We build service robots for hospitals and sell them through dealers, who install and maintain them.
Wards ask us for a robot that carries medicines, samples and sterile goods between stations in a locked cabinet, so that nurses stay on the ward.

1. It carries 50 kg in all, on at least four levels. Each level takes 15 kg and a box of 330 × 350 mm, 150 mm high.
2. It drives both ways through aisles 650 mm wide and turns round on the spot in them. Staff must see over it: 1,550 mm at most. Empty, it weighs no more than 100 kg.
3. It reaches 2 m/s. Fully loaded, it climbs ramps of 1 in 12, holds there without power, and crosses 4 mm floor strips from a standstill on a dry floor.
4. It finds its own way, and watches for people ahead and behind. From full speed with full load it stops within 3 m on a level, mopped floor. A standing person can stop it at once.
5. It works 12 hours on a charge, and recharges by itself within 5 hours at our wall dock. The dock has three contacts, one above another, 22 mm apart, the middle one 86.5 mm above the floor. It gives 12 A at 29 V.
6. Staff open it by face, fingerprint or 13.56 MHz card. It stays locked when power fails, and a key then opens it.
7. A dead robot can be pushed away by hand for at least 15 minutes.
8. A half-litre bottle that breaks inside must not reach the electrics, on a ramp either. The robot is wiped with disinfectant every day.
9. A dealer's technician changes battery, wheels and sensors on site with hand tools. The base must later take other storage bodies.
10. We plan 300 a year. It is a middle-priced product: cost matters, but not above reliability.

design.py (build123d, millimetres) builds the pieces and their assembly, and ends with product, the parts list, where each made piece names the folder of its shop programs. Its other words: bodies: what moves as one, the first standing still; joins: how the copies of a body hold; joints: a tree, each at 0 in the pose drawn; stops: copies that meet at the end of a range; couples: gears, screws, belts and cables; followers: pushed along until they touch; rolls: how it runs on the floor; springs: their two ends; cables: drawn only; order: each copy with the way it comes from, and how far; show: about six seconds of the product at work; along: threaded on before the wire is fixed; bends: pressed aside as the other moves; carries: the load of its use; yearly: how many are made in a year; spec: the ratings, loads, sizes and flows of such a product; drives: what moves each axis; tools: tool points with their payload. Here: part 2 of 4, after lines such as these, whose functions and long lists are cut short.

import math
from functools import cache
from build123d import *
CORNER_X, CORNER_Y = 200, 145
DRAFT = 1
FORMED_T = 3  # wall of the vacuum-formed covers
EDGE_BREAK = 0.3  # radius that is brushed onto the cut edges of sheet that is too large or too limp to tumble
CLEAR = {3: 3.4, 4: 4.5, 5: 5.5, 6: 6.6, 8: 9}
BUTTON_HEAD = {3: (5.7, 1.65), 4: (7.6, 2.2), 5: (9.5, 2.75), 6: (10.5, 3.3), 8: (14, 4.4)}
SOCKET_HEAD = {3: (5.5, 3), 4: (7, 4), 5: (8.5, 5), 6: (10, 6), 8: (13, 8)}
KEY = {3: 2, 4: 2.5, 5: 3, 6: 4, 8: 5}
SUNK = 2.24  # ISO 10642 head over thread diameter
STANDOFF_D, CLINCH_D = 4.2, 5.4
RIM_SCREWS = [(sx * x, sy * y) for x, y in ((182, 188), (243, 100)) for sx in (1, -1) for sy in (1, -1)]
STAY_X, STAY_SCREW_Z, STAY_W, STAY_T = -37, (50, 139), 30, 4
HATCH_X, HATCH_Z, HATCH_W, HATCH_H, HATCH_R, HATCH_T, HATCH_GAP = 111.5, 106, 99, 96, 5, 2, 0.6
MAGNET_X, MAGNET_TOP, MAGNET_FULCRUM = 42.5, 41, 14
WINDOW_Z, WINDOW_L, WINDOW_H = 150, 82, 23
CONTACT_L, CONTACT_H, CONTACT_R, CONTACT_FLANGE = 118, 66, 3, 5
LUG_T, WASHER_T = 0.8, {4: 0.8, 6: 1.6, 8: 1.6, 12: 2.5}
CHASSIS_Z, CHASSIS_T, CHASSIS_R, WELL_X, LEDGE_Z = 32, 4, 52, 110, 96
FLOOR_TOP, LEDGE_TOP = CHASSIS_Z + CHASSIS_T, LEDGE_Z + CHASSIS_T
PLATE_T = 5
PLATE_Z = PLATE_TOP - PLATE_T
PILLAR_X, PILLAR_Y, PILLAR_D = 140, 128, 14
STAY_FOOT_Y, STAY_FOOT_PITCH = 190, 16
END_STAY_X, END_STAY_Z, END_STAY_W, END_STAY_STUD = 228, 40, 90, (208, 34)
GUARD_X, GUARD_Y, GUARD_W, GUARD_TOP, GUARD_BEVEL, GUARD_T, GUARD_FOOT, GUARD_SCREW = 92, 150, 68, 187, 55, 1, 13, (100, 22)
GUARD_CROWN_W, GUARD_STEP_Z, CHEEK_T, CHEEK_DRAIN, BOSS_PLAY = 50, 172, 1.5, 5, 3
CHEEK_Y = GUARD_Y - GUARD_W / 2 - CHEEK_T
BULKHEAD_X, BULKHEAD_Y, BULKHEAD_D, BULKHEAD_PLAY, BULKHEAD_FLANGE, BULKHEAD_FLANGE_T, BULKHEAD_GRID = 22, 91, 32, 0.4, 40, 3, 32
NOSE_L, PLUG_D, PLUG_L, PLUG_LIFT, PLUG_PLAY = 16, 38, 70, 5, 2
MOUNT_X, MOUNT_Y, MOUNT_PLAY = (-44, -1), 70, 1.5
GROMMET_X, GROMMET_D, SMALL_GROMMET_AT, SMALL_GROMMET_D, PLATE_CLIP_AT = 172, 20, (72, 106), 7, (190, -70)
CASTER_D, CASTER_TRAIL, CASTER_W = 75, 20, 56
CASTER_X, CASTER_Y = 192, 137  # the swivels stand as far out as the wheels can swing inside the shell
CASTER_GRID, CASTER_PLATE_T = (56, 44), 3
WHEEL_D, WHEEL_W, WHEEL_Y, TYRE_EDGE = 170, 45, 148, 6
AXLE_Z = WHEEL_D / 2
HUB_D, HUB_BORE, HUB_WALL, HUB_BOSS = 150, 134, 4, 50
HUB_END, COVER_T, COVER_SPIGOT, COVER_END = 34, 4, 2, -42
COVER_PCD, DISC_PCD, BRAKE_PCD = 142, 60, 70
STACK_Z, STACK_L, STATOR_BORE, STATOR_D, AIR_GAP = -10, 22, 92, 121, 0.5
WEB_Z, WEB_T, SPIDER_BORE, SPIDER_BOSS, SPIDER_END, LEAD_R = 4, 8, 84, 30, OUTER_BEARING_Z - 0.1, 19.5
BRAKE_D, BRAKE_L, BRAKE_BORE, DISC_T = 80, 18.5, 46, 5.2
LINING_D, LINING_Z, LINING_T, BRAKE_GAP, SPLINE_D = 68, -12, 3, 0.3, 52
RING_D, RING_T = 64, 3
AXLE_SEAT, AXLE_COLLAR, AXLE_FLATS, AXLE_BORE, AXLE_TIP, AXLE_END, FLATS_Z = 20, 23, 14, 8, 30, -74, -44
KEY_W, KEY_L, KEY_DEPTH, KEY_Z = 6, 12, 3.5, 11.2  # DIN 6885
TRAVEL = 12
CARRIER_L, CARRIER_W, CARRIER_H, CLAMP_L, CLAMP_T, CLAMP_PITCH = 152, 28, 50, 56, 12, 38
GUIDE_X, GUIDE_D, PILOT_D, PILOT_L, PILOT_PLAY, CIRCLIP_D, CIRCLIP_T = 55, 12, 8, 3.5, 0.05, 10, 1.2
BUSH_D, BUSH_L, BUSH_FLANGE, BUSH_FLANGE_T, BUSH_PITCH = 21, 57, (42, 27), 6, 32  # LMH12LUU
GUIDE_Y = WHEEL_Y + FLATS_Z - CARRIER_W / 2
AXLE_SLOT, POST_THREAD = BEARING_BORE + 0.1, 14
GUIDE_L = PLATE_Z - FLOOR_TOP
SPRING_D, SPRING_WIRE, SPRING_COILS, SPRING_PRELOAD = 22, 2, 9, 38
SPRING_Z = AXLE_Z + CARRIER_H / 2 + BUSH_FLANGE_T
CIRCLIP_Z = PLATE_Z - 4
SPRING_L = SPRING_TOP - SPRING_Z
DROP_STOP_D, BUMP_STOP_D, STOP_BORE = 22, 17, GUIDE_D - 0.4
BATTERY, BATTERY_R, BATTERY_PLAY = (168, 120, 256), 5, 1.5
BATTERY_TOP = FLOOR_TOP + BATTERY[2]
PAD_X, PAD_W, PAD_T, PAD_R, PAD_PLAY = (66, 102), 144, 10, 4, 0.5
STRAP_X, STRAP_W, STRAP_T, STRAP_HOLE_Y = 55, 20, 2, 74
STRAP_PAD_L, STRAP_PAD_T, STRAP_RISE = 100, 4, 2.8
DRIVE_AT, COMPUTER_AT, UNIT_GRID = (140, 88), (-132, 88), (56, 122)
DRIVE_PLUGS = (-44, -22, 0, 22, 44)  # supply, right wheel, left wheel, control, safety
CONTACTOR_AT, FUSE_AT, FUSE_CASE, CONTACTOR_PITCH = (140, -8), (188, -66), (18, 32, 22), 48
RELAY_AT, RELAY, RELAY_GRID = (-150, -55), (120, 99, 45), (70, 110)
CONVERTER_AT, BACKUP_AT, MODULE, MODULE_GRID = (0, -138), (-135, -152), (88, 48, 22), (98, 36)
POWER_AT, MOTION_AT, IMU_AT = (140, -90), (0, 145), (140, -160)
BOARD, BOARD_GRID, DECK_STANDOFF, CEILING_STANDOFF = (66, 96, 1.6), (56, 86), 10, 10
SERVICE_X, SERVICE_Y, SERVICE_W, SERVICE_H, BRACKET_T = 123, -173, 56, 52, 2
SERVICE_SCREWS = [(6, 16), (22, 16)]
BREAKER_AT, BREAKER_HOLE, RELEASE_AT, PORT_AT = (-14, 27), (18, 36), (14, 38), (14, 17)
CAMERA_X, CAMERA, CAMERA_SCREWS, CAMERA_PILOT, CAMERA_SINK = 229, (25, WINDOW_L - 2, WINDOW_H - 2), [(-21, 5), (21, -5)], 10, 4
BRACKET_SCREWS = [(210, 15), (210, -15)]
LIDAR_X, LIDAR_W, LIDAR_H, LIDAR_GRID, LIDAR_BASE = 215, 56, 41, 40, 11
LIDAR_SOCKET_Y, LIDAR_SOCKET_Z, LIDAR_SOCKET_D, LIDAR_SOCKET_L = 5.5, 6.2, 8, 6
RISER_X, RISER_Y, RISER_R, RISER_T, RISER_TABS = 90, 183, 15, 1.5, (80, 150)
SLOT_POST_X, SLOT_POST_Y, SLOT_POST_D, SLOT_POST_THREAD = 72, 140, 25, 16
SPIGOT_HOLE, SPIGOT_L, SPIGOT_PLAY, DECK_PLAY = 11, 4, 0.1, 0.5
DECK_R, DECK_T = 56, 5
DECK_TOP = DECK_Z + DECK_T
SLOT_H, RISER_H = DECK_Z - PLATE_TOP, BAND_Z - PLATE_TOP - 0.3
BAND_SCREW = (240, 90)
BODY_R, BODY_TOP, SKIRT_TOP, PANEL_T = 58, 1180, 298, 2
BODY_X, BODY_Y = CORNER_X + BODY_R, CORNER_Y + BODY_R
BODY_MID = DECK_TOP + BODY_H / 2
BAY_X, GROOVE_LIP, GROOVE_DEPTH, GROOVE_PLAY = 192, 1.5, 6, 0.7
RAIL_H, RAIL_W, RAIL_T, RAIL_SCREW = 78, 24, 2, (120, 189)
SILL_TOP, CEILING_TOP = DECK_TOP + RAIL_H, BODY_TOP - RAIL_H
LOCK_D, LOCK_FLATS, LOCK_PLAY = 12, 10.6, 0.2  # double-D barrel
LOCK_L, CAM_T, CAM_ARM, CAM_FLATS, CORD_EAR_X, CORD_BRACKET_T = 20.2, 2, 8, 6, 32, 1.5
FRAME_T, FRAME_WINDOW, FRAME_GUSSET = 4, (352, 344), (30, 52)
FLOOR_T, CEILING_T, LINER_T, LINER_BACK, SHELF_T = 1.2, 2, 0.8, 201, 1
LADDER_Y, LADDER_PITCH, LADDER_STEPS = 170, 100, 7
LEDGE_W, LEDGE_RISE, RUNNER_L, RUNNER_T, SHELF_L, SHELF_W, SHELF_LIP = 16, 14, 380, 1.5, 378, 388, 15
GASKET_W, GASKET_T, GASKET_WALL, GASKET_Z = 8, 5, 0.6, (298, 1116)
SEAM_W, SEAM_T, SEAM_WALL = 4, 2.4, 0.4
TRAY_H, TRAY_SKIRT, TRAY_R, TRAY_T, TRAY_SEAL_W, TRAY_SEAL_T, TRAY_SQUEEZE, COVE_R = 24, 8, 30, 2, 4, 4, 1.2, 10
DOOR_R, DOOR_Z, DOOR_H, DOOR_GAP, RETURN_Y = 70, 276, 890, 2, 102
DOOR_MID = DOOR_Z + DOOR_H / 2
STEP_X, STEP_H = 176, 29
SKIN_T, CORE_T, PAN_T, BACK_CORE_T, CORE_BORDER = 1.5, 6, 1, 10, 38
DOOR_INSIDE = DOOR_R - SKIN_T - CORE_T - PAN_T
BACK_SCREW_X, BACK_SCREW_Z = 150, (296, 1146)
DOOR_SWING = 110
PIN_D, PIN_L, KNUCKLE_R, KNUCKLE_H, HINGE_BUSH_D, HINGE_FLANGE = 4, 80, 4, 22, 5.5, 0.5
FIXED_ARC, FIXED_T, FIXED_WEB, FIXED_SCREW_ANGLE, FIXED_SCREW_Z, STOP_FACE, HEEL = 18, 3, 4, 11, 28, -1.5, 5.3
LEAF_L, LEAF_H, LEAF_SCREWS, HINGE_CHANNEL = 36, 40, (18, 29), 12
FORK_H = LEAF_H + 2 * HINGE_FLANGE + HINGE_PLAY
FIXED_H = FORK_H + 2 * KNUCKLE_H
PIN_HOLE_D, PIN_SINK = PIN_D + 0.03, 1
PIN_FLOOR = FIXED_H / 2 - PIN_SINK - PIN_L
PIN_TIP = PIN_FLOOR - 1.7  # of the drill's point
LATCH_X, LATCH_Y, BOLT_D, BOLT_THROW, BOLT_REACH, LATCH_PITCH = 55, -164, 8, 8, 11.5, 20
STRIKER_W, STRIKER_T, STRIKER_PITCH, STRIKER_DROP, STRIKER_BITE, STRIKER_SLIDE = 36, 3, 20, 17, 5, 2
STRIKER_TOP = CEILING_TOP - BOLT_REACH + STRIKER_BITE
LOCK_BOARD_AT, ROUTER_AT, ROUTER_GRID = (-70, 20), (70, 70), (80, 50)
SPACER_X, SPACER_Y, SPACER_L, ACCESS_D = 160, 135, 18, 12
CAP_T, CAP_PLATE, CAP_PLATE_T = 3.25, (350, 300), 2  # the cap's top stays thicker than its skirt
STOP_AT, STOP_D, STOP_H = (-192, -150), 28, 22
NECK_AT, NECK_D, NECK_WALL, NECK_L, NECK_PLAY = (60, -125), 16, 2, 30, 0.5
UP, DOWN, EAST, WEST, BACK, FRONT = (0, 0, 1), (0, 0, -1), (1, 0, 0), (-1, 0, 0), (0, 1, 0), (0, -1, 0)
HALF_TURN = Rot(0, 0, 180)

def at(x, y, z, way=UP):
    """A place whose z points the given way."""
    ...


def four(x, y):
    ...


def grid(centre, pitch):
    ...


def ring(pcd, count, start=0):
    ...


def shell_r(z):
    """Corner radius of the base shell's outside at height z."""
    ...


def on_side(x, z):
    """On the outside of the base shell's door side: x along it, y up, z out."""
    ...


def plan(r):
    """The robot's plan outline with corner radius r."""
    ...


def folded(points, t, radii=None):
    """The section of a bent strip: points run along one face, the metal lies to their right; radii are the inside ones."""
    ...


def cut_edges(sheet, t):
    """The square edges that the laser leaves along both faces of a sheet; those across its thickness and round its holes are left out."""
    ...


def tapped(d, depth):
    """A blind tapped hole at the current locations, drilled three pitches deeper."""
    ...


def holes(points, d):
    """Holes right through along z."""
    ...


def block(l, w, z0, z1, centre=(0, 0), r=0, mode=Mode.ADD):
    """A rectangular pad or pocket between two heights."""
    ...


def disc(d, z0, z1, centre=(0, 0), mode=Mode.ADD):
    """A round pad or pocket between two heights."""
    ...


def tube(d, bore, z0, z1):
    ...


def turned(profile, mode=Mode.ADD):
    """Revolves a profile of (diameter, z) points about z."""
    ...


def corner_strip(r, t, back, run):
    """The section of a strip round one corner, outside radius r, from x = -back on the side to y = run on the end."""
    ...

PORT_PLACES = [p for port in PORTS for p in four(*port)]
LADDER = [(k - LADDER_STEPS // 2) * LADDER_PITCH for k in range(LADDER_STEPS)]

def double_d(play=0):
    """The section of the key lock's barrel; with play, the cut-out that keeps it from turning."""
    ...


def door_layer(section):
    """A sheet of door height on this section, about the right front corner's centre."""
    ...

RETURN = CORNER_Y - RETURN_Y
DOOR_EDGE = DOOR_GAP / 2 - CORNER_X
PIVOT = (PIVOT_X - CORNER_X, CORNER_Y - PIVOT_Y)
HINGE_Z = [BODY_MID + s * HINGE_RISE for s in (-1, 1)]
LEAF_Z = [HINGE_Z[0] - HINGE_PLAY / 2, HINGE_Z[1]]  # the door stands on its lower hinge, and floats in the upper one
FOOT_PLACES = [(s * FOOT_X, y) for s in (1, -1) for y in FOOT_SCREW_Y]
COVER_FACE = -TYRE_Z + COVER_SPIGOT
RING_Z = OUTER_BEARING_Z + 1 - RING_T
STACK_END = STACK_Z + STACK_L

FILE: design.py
def post(d, length, thread, depth):
    """A round post, chamfered and tapped at both ends."""
    with BuildPart() as rod:
        disc(d, 0, length)
        chamfer(rod.edges().filter_by(GeomType.CIRCLE), 0.5)
        with Locations(at(0, 0, 0, DOWN), at(0, 0, length)):
            tapped(thread, depth)
    return rod.part


PILOT = [(PILOT_D - 1.2, PILOT_L), (PILOT_D - PILOT_PLAY, PILOT_L - 1.5), (PILOT_D - PILOT_PLAY, 0), (GUIDE_D - 0.6, 0), (GUIDE_D, -0.3)]
GROOVE_TOP, GROOVE_W = CIRCLIP_Z + CIRCLIP_T - FLOOR_TOP, CIRCLIP_T + 0.05


def make_guide_post():
    """Its pilots stand in reamed holes of chassis and top plate; a circlip keeps the spring on it when the top plate is off."""
    with BuildPart() as guide:
        turned([(0, GUIDE_L + PILOT_L), *[(d, GUIDE_L + z) for d, z in PILOT], *[(d, -z) for d, z in PILOT[::-1]], (0, -PILOT_L)])
        add(tube(2 * GUIDE_D, CIRCLIP_D, GROOVE_TOP - GROOVE_W, GROOVE_TOP), mode=Mode.SUBTRACT)
        with Locations(at(0, 0, -PILOT_L, DOWN), at(0, 0, GUIDE_L + PILOT_L)):
            tapped(6, POST_THREAD + 2)
    return guide.part


def make_pillar():
    return post(PILLAR_D, PLATE_Z - LEDGE_TOP, 5, POST_THREAD)


SPIGOT_D = SPIGOT_HOLE - SPIGOT_PLAY
SPIGOT = [(SPIGOT_D - 1, SPIGOT_L), (SPIGOT_D, SPIGOT_L - 1), (SPIGOT_D, 0), (SLOT_POST_D - 1, 0), (SLOT_POST_D, -0.5)]


def make_slot_post():
    """Carries the cabinet across the lidar slot; one spigot locates it in the top plate, the other the deck."""
    with BuildPart() as slot_post:
        turned([(0, SLOT_H + SPIGOT_L), *[(d, SLOT_H + z) for d, z in SPIGOT], *[(d, -z) for d, z in SPIGOT[::-1]], (0, -SPIGOT_L)])
        with Locations(at(0, 0, -SPIGOT_L, DOWN), at(0, 0, SLOT_H + SPIGOT_L)):
            tapped(8, SLOT_POST_THREAD)
    return slot_post.part


def make_spring():
    return tube(SPRING_D, SPRING_D - 2 * SPRING_WIRE, 0, SPRING_L)


def make_drop_stop():
    return tube(DROP_STOP_D, STOP_BORE, 0, SPRING_Z - BUSH_L - TRAVEL - FLOOR_TOP)


def make_bump_stop():
    """Polyurethane of 95 Shore A, which ends the travel before the hub meets its guard; it grips its post, inside the spring."""
    return tube(BUMP_STOP_D, STOP_BORE, TRAVEL - SPRING_L, 0)


# ---------------------------------------------------------------- chassis

ENDS = [Location(), HALF_TURN]
CASTER_STUDS = [p for centre in four(CASTER_X, CASTER_Y) for p in grid(centre, CASTER_GRID)]
END_STAY_STUDS = four(*END_STAY_STUD)
STAY_FOOT_SCREWS = [(s * (STAY_X + t * STAY_FOOT_PITCH / 2), -s * STAY_FOOT_Y) for s in (1, -1) for t in (1, -1)]
GUARD_SCREWS = [(x, s * GUARD_Y + y) for s in (1, -1) for x, y in four(*GUARD_SCREW)]
SERVICE_PLACES = [(SERVICE_X + x, SERVICE_Y + y) for x, y in SERVICE_SCREWS]
WHEEL_WELL_Y, WHEEL_WELL_W = WHEEL_Y - 3, WHEEL_W + 14


def make_chassis(as_cut=False):
    """A folded pan: a low well for battery and drives, and a ledge over the casters at each end. Wheels and casters come off from below."""
    h, reach = LEDGE_Z - CHASSIS_Z, CORNER_X + CHASSIS_R
    with BuildPart() as chassis:
        path = [(reach, h), (WELL_X + CHASSIS_T, h), (WELL_X + CHASSIS_T, 0), (-WELL_X - CHASSIS_T, 0), (-WELL_X - CHASSIS_T, h), (-reach, h)]
        extrude(Plane.XZ * folded(path, CHASSIS_T), CORNER_Y + CHASSIS_R, both=True)
        extrude(plan(CHASSIS_R), h + CHASSIS_T, mode=Mode.INTERSECT)
        for s in (1, -1):
            block(WHEEL_D + 6, WHEEL_WELL_W, 0, CHASSIS_T, (0, s * WHEEL_WELL_Y), r=6, mode=Mode.SUBTRACT)
            block(CLAMP_L + 6, 2 * (GUIDE_Y - BATTERY[1] / 2 - 1) + 12, 0, CHASSIS_T, (0, s * (GUIDE_Y + 6)), r=4, mode=Mode.SUBTRACT)
            block(HUB_BOSS + 4, 2 * HUB_END + 4, 0, CHASSIS_T, (0, s * WHEEL_Y), r=2, mode=Mode.SUBTRACT)
            block(40, CONTACT_L + 26, h, h + CHASSIS_T, (s * reach, 0), r=6, mode=Mode.SUBTRACT)
        holes(CASTER_STUDS + END_STAY_STUDS, 6)
        holes(four(GUIDE_X, GUIDE_Y), PILOT_D)
        holes(four(PILLAR_X, PILLAR_Y), CLEAR[5])
        holes(STAY_FOOT_SCREWS, CLEAR[4])
        holes(GUARD_SCREWS + SERVICE_PLACES, 4)
        if not as_cut:
            fillet(cut_edges(chassis.part, CHASSIS_T), EDGE_BREAK)
    return chassis.part


RISER_TAB_PLACES = [p for y in RISER_TABS for p in four(RISER_X - RISER_T / 2, y)]
LIDAR_SCREWS = grid((LIDAR_X, 0), (LIDAR_GRID, LIDAR_GRID))
IMU_SCREWS = [(-14, 0), (14, 0)]
BULKHEAD_SCREWS = four(BULKHEAD_GRID / 2, BULKHEAD_GRID / 2)[::2]


def battery_way(t):
    block(BATTERY[0] + 2 * BATTERY_PLAY, BATTERY[1] + 2 * BATTERY_PLAY, 0, t, r=BATTERY_R + BATTERY_PLAY, mode=Mode.SUBTRACT)


def bulkhead_holes(x, y):
    holes([(x, y)], BULKHEAD_D + BULKHEAD_PLAY)
    holes([(x + u, y + v) for u, v in BULKHEAD_SCREWS], 3)


def make_top_plate():
    inner, outer = CHEEK_Y - 2, WHEEL_WELL_Y + WHEEL_WELL_W / 2
    with BuildPart() as plate:
        extrude(plan(CHASSIS_R), PLATE_T)
        for s in (1, -1):
            # The crown of the wheel guard, its socket's mount and, at full bump, the whole width of the tyre stand up through the plate
            block(2 * (GUARD_X - GUARD_BEVEL + GUARD_TOP - PLATE_Z + 4), outer - inner, 0, PLATE_T, (0, s * (outer + inner) / 2), r=3, mode=Mode.SUBTRACT)
            block(MOUNT_X[1] - MOUNT_X[0] + 2 * MOUNT_PLAY, 2 * (inner - MOUNT_Y + MOUNT_PLAY), 0, PLATE_T, (s * sum(MOUNT_X) / 2, s * inner), r=3, mode=Mode.SUBTRACT)
            bulkhead_holes(s * BULKHEAD_X, s * BULKHEAD_Y)
            holes([(s * x, y) for x, y in LIDAR_SCREWS], 3)
            holes([(s * x, y) for x, y in BRACKET_SCREWS], 4)
            holes([(s * GROMMET_X, 0)], GROMMET_D)
            holes([(s * SMALL_GROMMET_AT[0], s * SMALL_GROMMET_AT[1])], SMALL_GROMMET_D)
        battery_way(PLATE_T)
        holes(four(GUIDE_X, GUIDE_Y), PILOT_D)
        holes(four(SLOT_POST_X, SLOT_POST_Y), SPIGOT_HOLE)
        holes(RISER_TAB_PLACES, 6.2)
        holes(RIM_SCREWS, 4)
        with Locations(*[(x, y, PLATE_T) for x, y in four(PILLAR_X, PILLAR_Y)]):
            CounterSinkHole(CLEAR[5] / 2, SUNK * 5 / 2, counter_sink_angle=90)
    return plate.part


GUARD_H, GUARD_STEP_H = GUARD_TOP - FLOOR_TOP, GUARD_STEP_Z - FLOOR_TOP


def make_wheel_guard():
    """Arches over a tyre, clear of its whole travel; with its two cheeks it shuts the wheel in. Above the top plate it is narrower, to clear the fan."""
    half = [(GUARD_X + GUARD_FOOT, 0), (GUARD_X, 0), (GUARD_X, GUARD_H - GUARD_BEVEL), (GUARD_X - GUARD_BEVEL, GUARD_H)]
    apex = 2 * GUARD_STEP_H - GUARD_H - GUARD_X + GUARD_BEVEL
    with BuildPart() as guard:
        extrude(Plane.XZ * folded(half + [(-x, z) for x, z in half[::-1]], GUARD_T), GUARD_W / 2, both=True)
        with BuildSketch(Plane.XZ.offset(GUARD_W / 2 - GUARD_CROWN_W)):
            Polygon((0, apex), (GUARD_X, apex + GUARD_X), (-GUARD_X, apex + GUARD_X), align=None)
        extrude(amount=-GUARD_W, mode=Mode.SUBTRACT)
        holes(four(*GUARD_SCREW), CLEAR[4])
    return guard.part


def cheek_outline(foot, top):
    """The guard's outside between two heights over the chassis."""
    x, knee = GUARD_X + GUARD_T, GUARD_H - GUARD_BEVEL + GUARD_T * math.tan(math.radians(22.5))
    with BuildSketch() as outline:
        Polygon((x, foot), (x, knee), (x + knee - top, top), (top - knee - x, top), (-x, knee), (-x, foot), align=None)
    return outline.sketch


def make_inner_cheek():
    """Keeps every lead from the hub; the hub's boss rides in its slot, and its folded mount carries the chassis' socket."""
    top, width = GUARD_H + GUARD_T, MOUNT_X[1] - MOUNT_X[0]
    with BuildPart() as cheek:
        extrude(Plane.XZ * cheek_outline(0, top - 3 * CHEEK_T), -CHEEK_T)
        mount = folded([(MOUNT_Y - CHEEK_Y, top), (CHEEK_T, top), (CHEEK_T, GUARD_STEP_H)], CHEEK_T)
        extrude(Plane.YZ.offset(MOUNT_X[0]) * mount, width, dir=EAST)
        with BuildSketch(Plane.XZ):
            SlotCenterToCenter(2 * (AXLE_Z + TRAVEL - FLOOR_TOP), HUB_BOSS + 2 * BOSS_PLAY, rotation=90)
        extrude(amount=-CHEEK_T, mode=Mode.SUBTRACT)
        bulkhead_holes(-BULKHEAD_X, BULKHEAD_Y - CHEEK_Y)
    return cheek.part


def make_outer_cheek():
    """Stands between the wheel and the service hatch, up to the top plate; the gap at its foot drains."""
    with BuildPart() as cheek:
        extrude(Plane.XZ * cheek_outline(CHEEK_DRAIN, GUARD_STEP_H), -GUARD_T)
    return cheek.part


def make_side_stay():
    """Stands on the chassis and backs the shell's side, leaning with its draft."""
    h = STAY_SCREW_Z[1] + 12 - FLOOR_TOP
    low, high = (-CORNER_Y - shell_r(z) + FORMED_T + STAY_FOOT_Y for z in (FLOOR_TOP, FLOOR_TOP + h))
    with BuildPart() as stay:
        extrude(Plane.YZ * folded([(5.5, 0), (low, 0), (high, h)], STAY_T), STAY_W / 2, both=True)
        holes([(t * STAY_FOOT_PITCH / 2, 0) for t in (1, -1)], 4)
        with Locations(*[Pos(0, STAY_FOOT_Y, -FLOOR_TOP) * on_side(0, z) for z in STAY_SCREW_Z]):
            Hole(2, FORMED_T + STAY_T + 1)
    return stay.part


def make_end_stay():
    """Hangs under a ledge and backs the shell behind the bumper; the bumper's lead passes through its notch."""
    tip, drop = CORNER_X + shell_r(END_STAY_Z) - FORMED_T - 1, END_STAY_Z - LEDGE_Z
    with BuildPart() as stay:
        extrude(Plane.XZ * folded([(END_STAY_STUD[0] - 12, 0), (END_STAY_X, 0), (END_STAY_X, drop), (tip, drop)], STAY_T), END_STAY_W / 2, both=True)
        block(36, 16, drop - STAY_T, drop, (tip, 0), r=3, mode=Mode.SUBTRACT)
        holes(END_STAY_STUDS[::3], CLEAR[6])
    return stay.part


def make_battery_strap():
    y, h = BATTERY[1] / 2 + BATTERY_PLAY, BATTERY_TOP + STRAP_RISE - DECK_TOP
    with BuildPart() as strap:
        path = [(STRAP_HOLE_Y + 8, 0), (y, 0), (y, h), (-y, h), (-y, 0), (-STRAP_HOLE_Y - 8, 0)]
        extrude(Plane.YZ * folded(path, STRAP_T), STRAP_W / 2, both=True)
        holes([(0, s * STRAP_HOLE_Y) for s in (1, -1)], CLEAR[4])
    return strap.part


def make_strap_pad():
    """Foam under each strap, squeezed by 30% onto the battery."""
    with BuildPart() as pad:
        block(STRAP_W, STRAP_PAD_L, -STRAP_PAD_T, 0)
    return pad.part


def make_battery_pad():
    """Bonded to the chassis; cups one end of the battery's foot."""
    with BuildPart() as pad:
        block(PAD_X[1] - PAD_X[0], PAD_W, 0, PAD_T, (sum(PAD_X) / 2, 0), r=PAD_R)
        block(BATTERY[0] + 2 * PAD_PLAY, BATTERY[1] + 2 * PAD_PLAY, 0, PAD_T, r=BATTERY_R, mode=Mode.SUBTRACT)
    return pad.part


BOARD_SCREWS = grid((0, 0), BOARD_GRID)


def make_service_panel():
    """Behind the hatch: main breaker, brake release and service port."""
    with BuildPart() as panel:
        extrude(Plane.YZ * folded([(24, 0), (0, 0), (0, SERVICE_H)], BRACKET_T), SERVICE_W / 2, both=True)
        holes(SERVICE_SCREWS, CLEAR[4])
        with BuildSketch(Plane.XZ):
            with Locations(BREAKER_AT):
                Rectangle(*BREAKER_HOLE)
            with Locations(RELEASE_AT, PORT_AT):
                Circle(6.1)
        extrude(amount=-BRACKET_T, mode=Mode.SUBTRACT)
    return panel.part


def make_camera_bracket():
    """Hangs under the top plate; its origin is the top of the camera's seat."""
    inner = BRACKET_SCREWS[0][0] - CAMERA_X
    seat = at(0, 0, WINDOW_Z - PLATE_Z, EAST)
    with BuildPart() as bracket:
        extrude(Plane.XZ * folded([(inner - 10, 0), (0, 0), (0, WINDOW_Z - PLATE_Z - 12)], BRACKET_T), 30, both=True)
        holes([(inner, y) for _, y in BRACKET_SCREWS], CLEAR[4])
        with Locations(seat):
            Hole((CAMERA_PILOT + 0.3) / 2, BRACKET_T)
            with Locations(*CAMERA_SCREWS):
                Hole(1.5, BRACKET_T)
    return bracket.part


MAGNETS = [(s * MAGNET_X, y) for y in (MAGNET_TOP, MAGNET_FULCRUM) for s in (1, -1)]


def make_hatch_frame():
    """Bonded behind the hatch's opening, and open below: pressed at its foot with 17 N, the hatch tips out over the frame's ends."""
    top, foot = HATCH_H / 2 + 10, MAGNET_FULCRUM - 7
    with BuildPart() as frame:
        block(HATCH_W + 12, top - foot, -FORMED_T, 0, (0, (top + foot) / 2), r=4)
        block(HATCH_W - 27, HATCH_H - 8, -FORMED_T, 0, r=8, mode=Mode.SUBTRACT)
        holes(MAGNETS, 6.2)
    return frame.part


def board():
    with BuildPart() as laminate:
        block(BOARD[0], BOARD[1], 0, BOARD[2])
        holes(BOARD_SCREWS, 3.2)
    return laminate.part


def make_power_board():
    return board()


def make_motion_board():
    return board()

def make_lock_board():
    return board()


# ---------------------------------------------------------------- cabinet frame and cargo bay

UNIT_PLACES = (grid(DRIVE_AT, UNIT_GRID) + grid(COMPUTER_AT, UNIT_GRID) + grid(RELAY_AT, RELAY_GRID) + grid(CONVERTER_AT, MODULE_GRID) + grid(BACKUP_AT, MODULE_GRID)
               + grid(CONTACTOR_AT, (CONTACTOR_PITCH, 0))[:2] + grid(FUSE_AT, (0, CONTACTOR_PITCH))[1:3])
IMU_PLACES = [(IMU_AT[0] + x, IMU_AT[1] + y) for x, y in IMU_SCREWS]


def make_deck():
    """Foot of the cabinet, and carrier and heat sink of the electronics."""
    with BuildPart() as deck:
        extrude(plan(DECK_R), DECK_T)
        battery_way(DECK_T)
        for s in (1, -1):  # the plugs go down through these onto the base's sockets
            block(2 * (BULKHEAD_X + PLUG_PLAY) + PLUG_D, PLUG_D + 2 * PLUG_PLAY, 0, DECK_T, (0, s * BULKHEAD_Y), r=PLUG_D / 2, mode=Mode.SUBTRACT)
        holes(four(SLOT_POST_X, SLOT_POST_Y), SPIGOT_D + DECK_PLAY)
        holes(PORT_PLACES, CLEAR[6])
        holes(four(*RAIL_SCREW), CLEAR[4])
        holes(four(*BAND_SCREW) + four(STRAP_X, STRAP_HOLE_Y) + UNIT_PLACES, 4)
        holes(IMU_PLACES, 3)
        holes(grid(POWER_AT, BOARD_GRID) + grid(MOTION_AT, BOARD_GRID[::-1]), STANDOFF_D)
    return deck.part


def make_top_frame(as_cut=False):
    """Ties the uprights together; the cap is screwed to its four gussets, and its buffers stand on its rim."""
    with BuildPart() as frame:
        extrude(plan(DECK_R), FRAME_T)
        with BuildSketch() as window:
            Rectangle(FRAME_WINDOW[0], FRAME_WINDOW[1] - 2 * FRAME_GUSSET[1])
            Rectangle(FRAME_WINDOW[0] - 2 * FRAME_GUSSET[0], FRAME_WINDOW[1])
            fillet(window.vertices(), 10)
        extrude(amount=FRAME_T, mode=Mode.SUBTRACT)
        holes(PORT_PLACES, CLEAR[6])
        holes(four(*RAIL_SCREW) + four(SPACER_X, SPACER_Y), CLEAR[4])
        if not as_cut:
            fillet(cut_edges(frame.part, FRAME_T), EDGE_BREAK)
    return frame.part


def make_bay_floor():
    """Lies on the sills inside the liner, and lifts out over the battery, the electronics and the cabinet's four screws."""
    half, lip = BAY_X - LINER_T - 0.7, 14
    with BuildPart() as floor:
        extrude(Plane.XZ * folded([(-half, -lip), (-half, FLOOR_T), (half, FLOOR_T), (half, -lip)], FLOOR_T), BODY_Y - RAIL_W - 3, both=True)
        block(2 * half - 8, 2 * (LINER_BACK - LINER_T - 0.7), 0, FLOOR_T, r=6)
        holes(four(*RAIL_SCREW), CLEAR[4])
    return floor.part


TRAY = [2 * (half - LINER_T - TRAY_SEAL_W + TRAY_SQUEEZE) for half in (BAY_X, LINER_BACK)]
TRAY_TOP = SILL_TOP + FLOOR_T + TRAY_H


@cache
def tray_form(wall=0):
    """The spill tray as one solid, hanging from its rim; with a wall, the room inside it."""
    skirt = TRAY_SKIRT - wall * math.tan(math.radians(22.5))
    with BuildPart() as form:
        with BuildSketch():
            RectangleRounded(TRAY[0] - 2 * wall, TRAY[1] - 2 * wall, TRAY_R - wall)
        extrude(amount=-skirt, taper=DRAFT)
        extrude(form.faces().sort_by(Axis.Z)[0], TRAY_H - wall - skirt, taper=45)
        fillet([e for e in form.edges() if e.bounding_box().size.Z < 0.01 and e.center().Z < -1], 4 - wall)
    return form.part


def make_spill_tray():
    """Lies on the bay's floor, holds 3 litres and lifts out to be washed."""
    with BuildPart() as tray:
        add(tray_form())
        add(tray_form(TRAY_T), mode=Mode.SUBTRACT)
    return tray.part


def make_tray_seal():
    """Closed-cell foam round the tray's rim, squeezed by 30% against the liner."""
    with BuildPart() as seal:
        block(TRAY[0] + 2 * TRAY_SEAL_W, TRAY[1] + 2 * TRAY_SEAL_W, -TRAY_SEAL_T, 0, r=COVE_R + TRAY_SQUEEZE)
        block(*TRAY, -TRAY_SEAL_T, 0, r=TRAY_R, mode=Mode.SUBTRACT)
    return seal.part


CEILING_Z = CEILING_TOP - CEILING_T


def make_liner():
    """Sides and back of the bay, with coved corners that wipe clean; its ladders of holes take the shelf runners, and screws shut the spare ones."""
    with BuildPart() as liner:
        section = folded([(-BAY_X, -LINER_BACK), (-BAY_X, LINER_BACK), (BAY_X, LINER_BACK), (BAY_X, -LINER_BACK)], LINER_T, [COVE_R] * 2)
        extrude(section.moved(Pos(0, 0, SILL_TOP + 0.4 - BODY_MID)), CEILING_Z - SILL_TOP - 1)
        with Locations(*[at(0, s * LADDER_Y, z, EAST) for s in (1, -1) for z in LADDER]):
            Hole(CLEAR[4] / 2)
    return liner.part


def make_shelf_runner():
    with BuildPart() as runner:
        extrude(Plane.XZ * folded([(-LEDGE_W, LEDGE_RISE), (0, LEDGE_RISE), (0, -8)], RUNNER_T), RUNNER_L / 2, both=True)
        with Locations(*[at(0, s * LADDER_Y, 0, EAST) for s in (1, -1)]):
            Hole(CLEAR[4] / 2, RUNNER_T)
    return runner.part


def make_shelf():
    """Its lips hang over the runners' ends, so it can't slide out while the robot moves."""
    half = SHELF_W / 2
    with BuildPart() as shelf:
        extrude(Plane.YZ * folded([(-half, -SHELF_LIP), (-half, SHELF_T), (half, SHELF_T), (half, -SHELF_LIP)], SHELF_T), SHELF_L / 2, both=True)
    return shelf.part


LATCH_SCREWS = [(s * LATCH_X + t * LATCH_PITCH / 2, LATCH_Y) for s in (1, -1) for t in (1, -1)]


def make_ceiling():
    """Roof of the bay and floor of the electronics above it; the cap's screws are reached through its four plugged holes, from the locked bay only."""
    with BuildPart() as ceiling:
        block(2 * BAY_X - 1, 2 * LINER_BACK, 0, CEILING_T, r=2)
        holes(four(*RAIL_SCREW), CLEAR[4])
        holes(four(SPACER_X, SPACER_Y), ACCESS_D)
        holes(LATCH_SCREWS + grid(ROUTER_AT, ROUTER_GRID), CLEAR[3])
        holes([(s * LATCH_X, LATCH_Y) for s in (1, -1)], BOLT_D + 1)
        holes(grid(LOCK_BOARD_AT, BOARD_GRID), STANDOFF_D)
    return ceiling.part


def make_cap_plate():
    """Bonded under the cap; carries the terminal."""
    with BuildPart() as plate:
        block(*CAP_PLATE, 0, CAP_PLATE_T, r=10)
        block(260, 150, 0, CAP_PLATE_T, (0, 45), r=10, mode=Mode.SUBTRACT)
        holes(four(SPACER_X, SPACER_Y), 4)
        holes(FOOT_PLACES, CLEAR[5])
        holes([NECK_AT], NECK_D + 2)
    return plate.part


GASKET_H = GASKET_Z[1] - GASKET_Z[0]


def lip_section(w, t, wall):
    """A V of rubber: a self-adhesive foot, and a thin lip that the door bends aside with less than 1 N a metre."""
    a, b, foot = w / 2, t / 2, 0.3 * t
    with BuildSketch() as section:
        Polygon((a, b), (-a, b), (-a, b - foot - wall / 2), (a - wall / 2, -b), (a, wall - b), (1.6 * wall - a, b - foot), (a, b - foot), align=None)
    return section.sketch


def gasket(length, *sizes):
    with BuildPart() as strip:
        extrude(lip_section(*sizes), amount=length / 2, both=True)
    return strip.part


def make_side_gasket():
    return gasket(GASKET_H, GASKET_W, GASKET_T, GASKET_WALL)


def make_cross_gasket():
    return gasket(2 * BAY_X, GASKET_W, GASKET_T, GASKET_WALL)


def make_seam_gasket():
    """On the right door's edge; closes the seam."""
    return gasket(GASKET_H, SEAM_W, SEAM_T, SEAM_WALL)


CAM_HOLES = ring(2 * CAM_ARM, 2, 45)
CORD_PLANE = -LOCK_L - CAM_T - 1


def make_key_cam():
    with BuildPart() as cam:
        with BuildSketch():
            Circle(4.05)
            Rectangle(2 * CAM_ARM, CAM_FLATS + 0.2, rotation=45, mode=Mode.INTERSECT)
        flats = extrude(amount=-CAM_T, mode=Mode.PRIVATE)
        with BuildSketch():
            SlotOverall(2 * CAM_ARM + 10, 14, rotation=45)
        extrude(amount=-CAM_T)
        add(flats, mode=Mode.SUBTRACT)
        holes(CAM_HOLES, 2.5)
    return cam.part


def make_cord_bracket():
    """Clamped under the lock's nut; the sheaths of both cords bear on its ears."""
    tip = CORD_PLANE + RAIL_T - 7
    with BuildPart() as bracket:
        extrude(Plane.XZ * folded([(-CORD_EAR_X, tip), (-CORD_EAR_X, 0), (CORD_EAR_X, 0), (CORD_EAR_X, tip)], CORD_BRACKET_T), 13, both=True)
        extrude(double_d(LOCK_PLAY), -CORD_BRACKET_T, mode=Mode.SUBTRACT)
        with Locations(*[at(s * CORD_EAR_X, y, CORD_PLANE + RAIL_T, (s, 0, 0)) for s, (_, y) in zip((1, -1), CAM_HOLES)]):
            Hole(1.25, CORD_BRACKET_T)
    return bracket.part


def make_back_core():
    """Hot-bent frame that closes the back skin's edges and takes its screws."""
    r = BODY_R + BACK_CORE_T
    with BuildPart() as core:
        add(door_layer(corner_strip(r, BACK_CORE_T, CORNER_X, RETURN - 3.2)))
        with BuildSketch(Plane.XZ):
            with Locations((-CORNER_X, 0)):
                RectangleRounded(2 * STEP_X, DOOR_H - 2 * CORE_BORDER, 15)
            with Locations(*[(BACK_SCREW_X - CORNER_X, z - DOOR_MID) for z in BACK_SCREW_Z]):
                Circle(2.5)
        extrude(amount=r, mode=Mode.SUBTRACT)
        mirror(about=Plane.YZ.offset(-CORNER_X))
    return core.part


# ---------------------------------------------------------------- inside the doors

HINGE_NOTCH_H = LEAF_H + 4
CHANNEL_Y = PIVOT[1] - HINGE_CHANNEL  # core and pan end here, and leave the hinges' axis open from top to bottom
STRIKER_Z = STRIKER_TOP - STRIKER_DROP
STRIKER_NUTS = [(LATCH_X - CORNER_X + s * STRIKER_PITCH / 2, STRIKER_Z - DOOR_MID) for s in (1, -1)]


def make_right_door_core():
    """Hot-bent spacer between skin and pan, solid behind the striker; the hinge leaves lie in its notches."""
    with BuildPart() as core:
        add(door_layer(corner_strip(DOOR_R - SKIN_T, CORE_T, -DOOR_EDGE - 3.2, CHANNEL_Y)))
        with BuildSketch(Plane.XZ):
            with Locations(*[(-CORNER_X / 2, s * (DOOR_H - CORE_BORDER) / 4) for s in (1, -1)]):
                RectangleRounded(CORNER_X - 44, (DOOR_H - 3 * CORE_BORDER) / 2, 12)
            with Locations((LATCH_X - CORNER_X, DOOR_H / 2)):
                RectangleRounded(2.5 * STRIKER_W, 2 * (DOOR_Z + DOOR_H - STRIKER_Z + STRIKER_W), 12, mode=Mode.SUBTRACT)
            with Locations(*STRIKER_NUTS):
                Circle(4.5)
        extrude(amount=DOOR_R, mode=Mode.SUBTRACT)
        for z in HINGE_Z:
            block(DOOR_R, RETURN, z - DOOR_MID - HINGE_NOTCH_H / 2, z - DOOR_MID + HINGE_NOTCH_H / 2, (DOOR_R, PIVOT[1] - LEAF_L - 0.5 + RETURN / 2), mode=Mode.SUBTRACT)
    return core.part


def make_right_door_pan():
    with BuildPart() as pan:
        add(door_layer(corner_strip(DOOR_INSIDE + PAN_T, PAN_T, -DOOR_EDGE - 2, CHANNEL_Y)))
        with Locations(*[at(DOOR_INSIDE, PIVOT[1] - v, z - DOOR_MID, WEST) for z in LEAF_Z for v in LEAF_SCREWS]):
            Hole(CLEAR[4] / 2, PAN_T)
        with Locations(*[at(x, -DOOR_INSIDE, z, BACK) for x, z in STRIKER_NUTS]):
            Hole(CLINCH_D / 2, PAN_T)
    return pan.part


def make_left_door_pan():
    with BuildPart() as pan:
        add(make_right_door_pan())
        mirror(about=Plane.YZ, mode=Mode.REPLACE)
    return pan.part


def make_left_door_core():
    with BuildPart() as core:
        add(make_right_door_core())
        mirror(about=Plane.YZ, mode=Mode.REPLACE)
    return core.part


CORNER_FROM_PIVOT = (-PIVOT[0], -PIVOT[1])


def fixed_leaf_section():
    """About the pivot: a plate that lies on the upright, a thicker web that ends in the door's stop, and the knuckle."""
    outside = BODY_R + FIXED_T - PIVOT[0]
    with BuildSketch() as section:
        with Locations(CORNER_FROM_PIVOT):
            Circle(BODY_R + FIXED_T)
            Circle(BODY_R, mode=Mode.SUBTRACT)
            Polygon((0, 0), (2 * BODY_R, -2 * BODY_R * math.tan(math.radians(FIXED_ARC))), (2 * BODY_R, 0), align=None, mode=Mode.INTERSECT)
        Polygon((outside - FIXED_T, -PIVOT[1]), (outside, -PIVOT[1]), (outside, -11), ring(2 * KNUCKLE_R, 1, -45)[0], (0, STOP_FACE), (outside - FIXED_WEB, STOP_FACE), (outside - FIXED_WEB, 2 - PIVOT[1]), align=None)
        Circle(KNUCKLE_R)
    return section.sketch


FIXED_SCREWS = [Pos(*CORNER_FROM_PIVOT) * Rot(0, 0, -FIXED_SCREW_ANGLE) * at(BODY_R + FIXED_T, 0, t * FIXED_SCREW_Z, EAST) for t in (1, -1)]
FORK_FLOOR, FORK_L = -KNUCKLE_R - 0.2, 24
HEAD_SLOT_AT, HEAD_SLOT = (-sum(LEAF_SCREWS) / 2, 0), (LEAF_SCREWS[1] - LEAF_SCREWS[0] + 10, 10)


def make_fixed_leaf():
    """A fork round the right door's leaf, with a slot for that leaf's screw heads. The pin lies sunk in a blind bore, where it can't be gripped, driven out or lost."""
    with BuildPart() as leaf:
        extrude(fixed_leaf_section(), FIXED_H / 2, both=True)
        with BuildSketch(Plane.YZ.offset(FORK_FLOOR)):
            RectangleRounded(FORK_L, FORK_H, 3.5)
        extrude(amount=3 * KNUCKLE_R, mode=Mode.SUBTRACT)
        with BuildSketch(Plane.YZ):
            with Locations(HEAD_SLOT_AT):
                SlotOverall(*HEAD_SLOT)
        extrude(amount=-3 * KNUCKLE_R, mode=Mode.SUBTRACT)
        turned([(0, FIXED_H / 2), (PIN_HOLE_D, FIXED_H / 2), (PIN_HOLE_D, PIN_FLOOR - 0.5), (0, PIN_TIP)], Mode.SUBTRACT)
        with Locations(*FIXED_SCREWS):
            CounterSinkHole(CLEAR[4] / 2, SUNK * 4 / 2, FIXED_T + 1, counter_sink_angle=90)
    return leaf.part


def make_left_fixed_leaf():
    """It is fitted turned over, so its bore is blind at the other end."""
    with BuildPart() as leaf:
        add(make_fixed_leaf())
        mirror(about=Plane.XY, mode=Mode.REPLACE)
    return leaf.part


def door_leaf_section():
    inside, outside = DOOR_INSIDE + PAN_T - PIVOT[0], DOOR_R - SKIN_T - PIVOT[0]
    tip, root = (Vector(x, STOP_FACE).rotate(Axis.Z, -DOOR_SWING) for x in (-HEEL, 0))
    with BuildSketch() as section:
        Circle(KNUCKLE_R)
        Polygon((inside, -LEAF_L), (outside, -LEAF_L), (outside, 3), tip + (1, 0), tip, root, (inside, 0), align=None)
    return section.sketch


def make_door_leaf():
    """Lies between skin and pan; when the door is fully open, its heel bears on the fixed leaf over its whole height."""
    with BuildPart() as leaf:
        extrude(door_leaf_section(), LEAF_H / 2, both=True)
        Hole(HINGE_BUSH_D / 2)
        with Locations(*[at(0, -v, 0, WEST) for v in LEAF_SCREWS]):
            Hole(2)
    return leaf.part


def make_striker():
    """Reaches in under the ceiling, where the latch bolt drops through it; its slots let it be set to the bolt."""
    reach = LATCH_Y + CORNER_Y + DOOR_INSIDE
    with BuildPart() as striker:
        extrude(Plane.YZ * folded([(0, -STRIKER_DROP - 12), (0, 0), (reach + 10, 0)], STRIKER_T), STRIKER_W / 2, both=True)
        fillet(striker.edges().filter_by(Axis.Z).group_by(Axis.Y)[-1], 8)
        block(BOLT_D + 4, BOLT_D + 2.8, -STRIKER_T, 0, (0, reach - 1), r=1, mode=Mode.SUBTRACT)
        with BuildSketch(Plane.XZ):
            with Locations(*[(s * STRIKER_PITCH / 2, -STRIKER_DROP) for s in (1, -1)]):
                SlotCenterToCenter(2 * STRIKER_SLIDE, CLEAR[4])
        extrude(amount=-STRIKER_T, mode=Mode.SUBTRACT)
    return striker.part


# ---------------------------------------------------------------- standard parts

@cache
def screw(standard, d, length):
    with BuildPart() as bolt:
        tip = [(0, -length), (0.8 * d, -length), (d, 0.1 * d - length)]
        if standard == "ISO10642":
            top = 0
            turned([*tip, (d, (d - SUNK * d) / 2), (SUNK * d, 0), (0, 0)])
        elif standard == "ISO7380":
            across, top = BUTTON_HEAD[d]
            turned([*tip, (d, 0), (across, 0), (across, 0.15 * top), (0.85 * across, 0.55 * top), (0.5 * across, top), (0, top)])
        else:
            across, top = SOCKET_HEAD[d]
            turned([*tip, (d, 0), (across, 0), (across, top), (0, top)])
        with BuildSketch(Plane.XY.offset(top)):
            RegularPolygon(KEY[d] / 2, 6, major_radius=False)
        extrude(amount=-0.35 * d, mode=Mode.SUBTRACT)
    return bolt.part


def hexagon(flats, bore, h):
    with BuildPart() as nut:
        with BuildSketch():
            RegularPolygon(flats / 2, 6, major_radius=False)
            Circle(bore / 2, mode=Mode.SUBTRACT)
        extrude(amount=h)
    return nut.part


def locknut(flats, bore, h, collar):
    with BuildPart() as nut:
        add(hexagon(flats, bore, h))
        add(tube(0.9 * flats, bore, h, h + collar))
    return nut.part


def lathe_shape(*profile):
    with BuildPart() as shape:
        turned(profile)
    return shape.part


def rod(d, z0, z1):
    with BuildPart() as pin:
        disc(d, z0, z1)
    return pin.part


def washer(d):
    across, bore = {4: (9, 4.3), 6: (12, 6.4), 8: (16, 8.4), 12: (24, 13)}[d]
    return tube(across, bore, 0, WASHER_T[d])


def make_circlip():
    with BuildPart() as clip:
        add(tube(2 * CIRCLIP_D, CIRCLIP_D, 0, CIRCLIP_T))
        block(CIRCLIP_D, 0.85 * CIRCLIP_D, 0, CIRCLIP_T, (CIRCLIP_D / 2 + 1, 0), mode=Mode.SUBTRACT)
    return clip.part


def make_strip_lug():
    """Ring terminal, clamped between two nuts of its stud; its barrel points along x."""
    with BuildPart() as lug:
        disc(9, 0, LUG_T)
        block(9, 4.6, 0, LUG_T, (4.5, 0))
        block(8, 4.6, 0, 4.6, (12, 0))
        Hole(2.15)
    return lug.part


def make_guide_bush():
    """Hangs from the top of its flange."""
    with BuildPart() as bush:
        disc(BUSH_FLANGE[0], -BUSH_FLANGE_T, 0)
        block(*BUSH_FLANGE, -BUSH_FLANGE_T, 0, mode=Mode.INTERSECT)
        disc(BUSH_D - 0.02, -BUSH_L, 0)
        Hole(GUIDE_D / 2 + 0.02)
        with Locations(*[(s * BUSH_PITCH / 2, 0) for s in (1, -1)]):
            CounterBoreHole(CLEAR[4] / 2, 4, 4)
    return bush.part


def make_clinch_nut():
    return lathe_shape((4, -0.9), (CLINCH_D, -0.9), (CLINCH_D, 0), (7.9, 0), (7.9, 2), (4, 2))


def make_hinge_bush():
    return lathe_shape((PIN_D + 0.06, -HINGE_FLANGE), (7.6, -HINGE_FLANGE), (7.6, 0), (HINGE_BUSH_D, 0), (HINGE_BUSH_D, 18), (PIN_D + 0.06, 18))


def grommet(d, wall):
    bore, rim = d - 2 * wall, d + 4
    return lathe_shape((bore, -1.5), (rim, -1.5), (rim, 0), (d, 0), (d, PLATE_T), (rim, PLATE_T), (rim, PLATE_T + 1.5), (bore, PLATE_T + 1.5))


def make_ceiling_plug():
    return lathe_shape((0, -1), (ACCESS_D + 3, -1), (ACCESS_D + 3, 0), (ACCESS_D, 0), (ACCESS_D, CEILING_T), (ACCESS_D + 0.8, CEILING_T), (ACCESS_D - 1, CEILING_T + 4), (ACCESS_D - 2, CEILING_T + 4), (ACCESS_D - 2, 0), (0, 0))


def make_key():
    with BuildPart() as key:
        with BuildSketch(Plane.YZ.offset(AXLE_SEAT / 2 - KEY_DEPTH)):
            with Locations((0, KEY_Z)):
                SlotOverall(KEY_L, KEY_W, rotation=90)
        extrude(amount=KEY_W)
    return key.part


# ---------------------------------------------------------------- bought units

def make_stator():
    """Laminated stack with 27 slots, and its end windings."""
    with BuildPart() as stator:
        disc(STATOR_D, STACK_Z, STACK_END)
        with PolarLocations(STATOR_D / 2, 27):
            Box(5, 2.5, 2 * WHEEL_W, mode=Mode.SUBTRACT)
        Hole(STATOR_BORE / 2)
        for z0, z1 in ((STACK_Z - 5, STACK_Z), (STACK_END, STACK_END + 4)):
            add(tube(STATOR_D - 6, STATOR_BORE + 6, z0, z1))
    return stator.part


def make_rotor():
    """Steel ring with 30 magnets."""
    with BuildPart() as rotor:
        disc(HUB_BORE - 0.06, STACK_Z, STACK_END)
        Hole(STATOR_D / 2 + AIR_GAP)
        with PolarLocations(STATOR_D / 2 + AIR_GAP, 30):
            Box(5, 1.5, 2 * WHEEL_W, mode=Mode.SUBTRACT)
    return rotor.part


def make_brake():
    """Coil, springs, armature and counter-plate in one case, so that thrust and air gap stay inside it."""
    with BuildPart() as brake:
        add(tube(BRAKE_D, BRAKE_BORE, WEB_Z - BRAKE_L, WEB_Z))
        disc(LINING_D + 2, LINING_Z - BRAKE_GAP, LINING_Z + LINING_T + BRAKE_GAP, mode=Mode.SUBTRACT)
        disc(SPLINE_D + 2, WEB_Z - BRAKE_L, LINING_Z, mode=Mode.SUBTRACT)
        for place in ring(BRAKE_PCD, 3):
            disc(4, WEB_Z - 10, WEB_Z, place, Mode.SUBTRACT)
    return brake.part


def make_brake_disc():
    """The brake's flanged hub and the lined rotor that floats on its spline, drawn as one."""
    with BuildPart() as friction:
        disc(LINING_D + 2, COVER_FACE, COVER_FACE + DISC_T)
        disc(SPLINE_D, COVER_FACE, LINING_Z)
        disc(LINING_D, LINING_Z, LINING_Z + LINING_T)
        Hole(BRAKE_BORE / 2)
        for place in ring(DISC_PCD, 3):
            disc(4, COVER_FACE, COVER_FACE + DISC_T, place, Mode.SUBTRACT)
    return friction.part


def make_encoder_head():
    with BuildPart() as head:
        block(22, 14, WEB_Z + WEB_T, RING_Z - 0.8, (0, RING_D / 2 - 1), r=2)
    return head.part


ELBOW_D, ELBOW_R = 9, 5.5


def make_axle_plug():
    """Slim elbow moulded onto the motor's lead: it seals the axle's bore. Wave washer, bearing and seal pass over it, and over the 13 mm contact module at the lead's far end."""
    with BuildPart() as plug:
        disc(AXLE_BORE - 0.1, AXLE_END, AXLE_END + 8)
        with BuildSketch(Plane.XY.offset(AXLE_END)):
            Circle(ELBOW_D / 2)
        revolve(axis=Axis((ELBOW_R, 0, AXLE_END), FRONT), revolution_arc=90)
    return plug.part


def make_caster_plate():
    with BuildPart() as plate:
        block(CASTER_GRID[0] + 14, CASTER_GRID[1] + 14, LEDGE_Z - CASTER_PLATE_T, LEDGE_Z, r=6)
        holes([(x, y, LEDGE_Z) for x, y in grid((0, 0), CASTER_GRID)], CLEAR[6])
        disc(46, LEDGE_Z - 11, LEDGE_Z - CASTER_PLATE_T)
        disc(12, LEDGE_Z - 24, LEDGE_Z - 11)
    return plate.part


def make_caster_fork():
    r = CASTER_D / 2
    with BuildPart() as fork:
        disc(50, CASTER_D + 3, LEDGE_Z - 11)
        with BuildSketch(Plane.XZ):
            Polygon((-20, CASTER_D + 3), (-14, CASTER_D - 12), (CASTER_TRAIL - 8, r - 9), (CASTER_TRAIL + 12, r - 4), (20, CASTER_D + 3), align=None)
            with Locations((CASTER_TRAIL, r)):
                Circle(13)
                Circle(5.04, mode=Mode.SUBTRACT)
        extrude(amount=11.8, both=True)
        disc(12.08, LEDGE_Z - 24.2, LEDGE_Z, mode=Mode.SUBTRACT)
    return fork.part


def make_caster_wheel():
    """Twin wheels on one spindle, along z."""
    with BuildPart() as wheel:
        for s in (1, -1):
            disc(CASTER_D, *sorted((s * 12, s * CASTER_W / 2)))
        fillet(wheel.edges().filter_by(GeomType.CIRCLE), 3)
        disc(10, -12, 12)
    return wheel.part


def make_battery():
    with BuildPart() as battery:
        block(BATTERY[0], BATTERY[1], 0, BATTERY[2], r=BATTERY_R)
        block(70, 90, BATTERY[2] - 35, BATTERY[2], r=10, mode=Mode.SUBTRACT)
        block(20, 90, BATTERY[2] - 10, BATTERY[2])  # handle
        block(10, 84, BATTERY[2] - 22, BATTERY[2] - 2, (BATTERY[0] / 2 + 5, 0), r=2)  # keyed sockets: load, charge and data
    return battery.part


def flanged_unit(h):
    """A case on a flange with four holes."""
    with BuildPart() as unit:
        block(UNIT_GRID[0] + 22, UNIT_GRID[1] + 10, 0, 2, r=3)
        block(UNIT_GRID[0] + 22, UNIT_GRID[1] - 10, 2, h, r=3)
        holes(grid((0, 0), UNIT_GRID), CLEAR[4])
    return unit.part


def make_servo_drive():
    with BuildPart() as drive:
        add(flanged_unit(28))
        for y in DRIVE_PLUGS:
            block(30, 16, 28, 40, (-14, y), r=1)
        for x in (14, 22, 30):
            block(4, 100, 20, 28, (x, 0), mode=Mode.SUBTRACT)
    return drive.part


def make_computer():
    with BuildPart() as computer:
        add(flanged_unit(42))
        for x in range(-30, 31, 10):
            block(5, UNIT_GRID[1] - 10, 34, 42, (x, 0), mode=Mode.SUBTRACT)
        block(4, 104, 4, 34, (-UNIT_GRID[0] / 2 - 13, 0))  # two rows of sockets, 20 apart
    return computer.part


def make_contactor():
    with BuildPart() as contactor:
        block(CONTACTOR_PITCH + 12, 20, 0, 2, r=4)
        disc(36, 2, 42)
        for x in (-9, 9):
            disc(6, 42, 52, (x, 0))
        holes([(s * CONTACTOR_PITCH / 2, 0) for s in (1, -1)], CLEAR[4])
    return contactor.part


def make_fuse_holder():
    """With its blade fuse, which pulls out upward."""
    with BuildPart() as holder:
        block(FUSE_CASE[0], CONTACTOR_PITCH + 12, 0, 2, r=4)
        block(*FUSE_CASE[:2], 2, FUSE_CASE[2], r=2)
        block(5, 19, FUSE_CASE[2], FUSE_CASE[2] + 8)
        holes([(0, s * CONTACTOR_PITCH / 2) for s in (1, -1)], CLEAR[4])
    return holder.part


NOSE_TOP = BULKHEAD_FLANGE_T + NOSE_L
LATCH_BEAD = [(BULKHEAD_D, NOSE_TOP - 8), (BULKHEAD_D + 1, NOSE_TOP - 8), (BULKHEAD_D, NOSE_TOP - 5)]


def make_bulkhead_socket():
    """Its flange lies on the panel; each lead's keyed contact module clips in from below. The plug latches behind the bead on its nose."""
    with BuildPart() as receptacle:
        turned([(0, -PLATE_T), (BULKHEAD_D, -PLATE_T), *LATCH_BEAD, (BULKHEAD_D, NOSE_TOP - 1), (BULKHEAD_D - 2, NOSE_TOP), (0, NOSE_TOP)])
        block(BULKHEAD_FLANGE, BULKHEAD_FLANGE, 0, BULKHEAD_FLANGE_T, r=3)
        block(3, 3, NOSE_TOP - 4, NOSE_TOP, (0, BULKHEAD_D / 2 - 1.5), mode=Mode.SUBTRACT)  # keyway
        holes(BULKHEAD_SCREWS, CLEAR[3])
    return receptacle.part


def make_bulkhead_plug():
    """Its sleeve stands above the deck, and is pulled to let go."""
    top, play = PLUG_LIFT + PLUG_L, 0.1
    with BuildPart() as plug:
        turned([(0, NOSE_TOP), (BULKHEAD_D + play, NOSE_TOP), *[(d + play, z) for d, z in LATCH_BEAD[::-1]], (BULKHEAD_D + play, PLUG_LIFT + 1), (BULKHEAD_D + 2, PLUG_LIFT),
                (PLUG_D, PLUG_LIFT), (PLUG_D, top - 14), (PLUG_D - 3, top - 10), (PLUG_D, top - 4), (PLUG_D, top), (0, top)])
        block(2.6, 3, NOSE_TOP - 3.5, NOSE_TOP, (0, BULKHEAD_D / 2 - 1))  # key
    return plug.part


def duct(length, w, h):
    """Trunking along x, with its lid on."""
    with BuildPart() as trunking:
        block(length, w, -h / 2, h / 2, (length / 2, 0))
        block(length, w - 2, 1 - h / 2, h / 2 - 1, (length / 2, 0), mode=Mode.SUBTRACT)
    return trunking.part


def lugged(case, pitch):
    """A case with four screw lugs."""
    with BuildPart() as unit:
        block(pitch[0] + 10, pitch[1] + 10, 0, 2, r=3)
        block(case[0], case[1], 0, case[2], r=3)
        holes(grid((0, 0), pitch), CLEAR[4])
    return unit.part

def make_breaker():
    with BuildPart() as breaker:
        block(BREAKER_HOLE[0], BREAKER_HOLE[1], -36, 0)
        block(BREAKER_HOLE[0] + 4, BREAKER_HOLE[1] + 4, 0, 2, r=1)
        block(BREAKER_HOLE[0] - 4, BREAKER_HOLE[1] - 10, 2, 7, r=1)
        for s in (1, -1):
            block(8, 0.5, -BRACKET_T - 4, -BRACKET_T, (0, s * (BREAKER_HOLE[1] / 2 + 0.25)))
    return breaker.part


def panel_fitting(head, rise, thread, depth, socket=0):
    """A round fitting for a panel: its face at z = 0, its threaded barrel below."""
    with BuildPart() as fitting:
        disc(head, 0, rise)
        disc(thread, -depth, 0)
        if socket:
            disc(socket, -depth / 2, rise, mode=Mode.SUBTRACT)
    return fitting.part


STOP_DEPTH = 19


def make_stop_switch():
    return lathe_shape((0, -STOP_DEPTH), (16, -STOP_DEPTH), (16, 0), (20, 0), (20, 7), (10.1, 7), (10.1, -4), (0, -4))


def make_stop_button():
    return lathe_shape((0, 0), (10, 0), (10, 10), (STOP_D - 6, 10), (STOP_D - 5, STOP_H - 6), (STOP_D, STOP_H - 5), (STOP_D, STOP_H - 1.5), (STOP_D - 6, STOP_H), (0, STOP_H))


def make_key_lock():
    with BuildPart() as lock:
        disc(LOCK_D + 2, 0, 2)
        extrude(double_d(), -20)
        Hole(4)
    return lock.part


def make_lock_plug():
    tail = 0.2 - LOCK_L - CAM_T
    with BuildPart() as plug:
        disc(7.9, tail, -LOCK_L)
        Box(2 * CAM_ARM, CAM_FLATS, 4 * LOCK_L, rotation=(0, 0, 45), mode=Mode.INTERSECT)
        disc(7.9, -LOCK_L, 2)
        block(1.2, 5, -6, 2, mode=Mode.SUBTRACT)
        disc(4, tail, tail + 9, mode=Mode.SUBTRACT)
    return plug.part


def make_lidar():
    """Screwed down from above and plugged in at its back, so that it lifts over the shell's rim and comes out through the slot."""
    with BuildPart() as lidar:
        block(LIDAR_W, LIDAR_W, 0, LIDAR_BASE, r=8)
        disc(LIDAR_W - 8, LIDAR_BASE, LIDAR_H)
        fillet(lidar.faces().sort_by(Axis.Z)[-1].edges(), 3)
        holes(grid((0, 0), (LIDAR_GRID, LIDAR_GRID)), CLEAR[3])
        with Locations(*[at(-LIDAR_W / 2, s * LIDAR_SOCKET_Y, LIDAR_SOCKET_Z, WEST) for s in (1, -1)]):
            Hole(LIDAR_SOCKET_D / 2, LIDAR_SOCKET_L + 1)
    return lidar.part


LIDAR_PLUG_REACH, LIDAR_PLUG_D = LIDAR_X - LIDAR_W / 2 - GROMMET_X, 9


def make_lidar_plug():
    """Angled: its thread points down z, and its lead leaves at the side, over the grommet."""
    return lathe_shape((0, -LIDAR_SOCKET_L), (LIDAR_SOCKET_D, -LIDAR_SOCKET_L), (LIDAR_SOCKET_D, 0), (LIDAR_PLUG_D, 0), (LIDAR_PLUG_D, LIDAR_PLUG_REACH + 3), (LIDAR_PLUG_D - 2, LIDAR_PLUG_REACH + 4), (0, LIDAR_PLUG_REACH + 4))
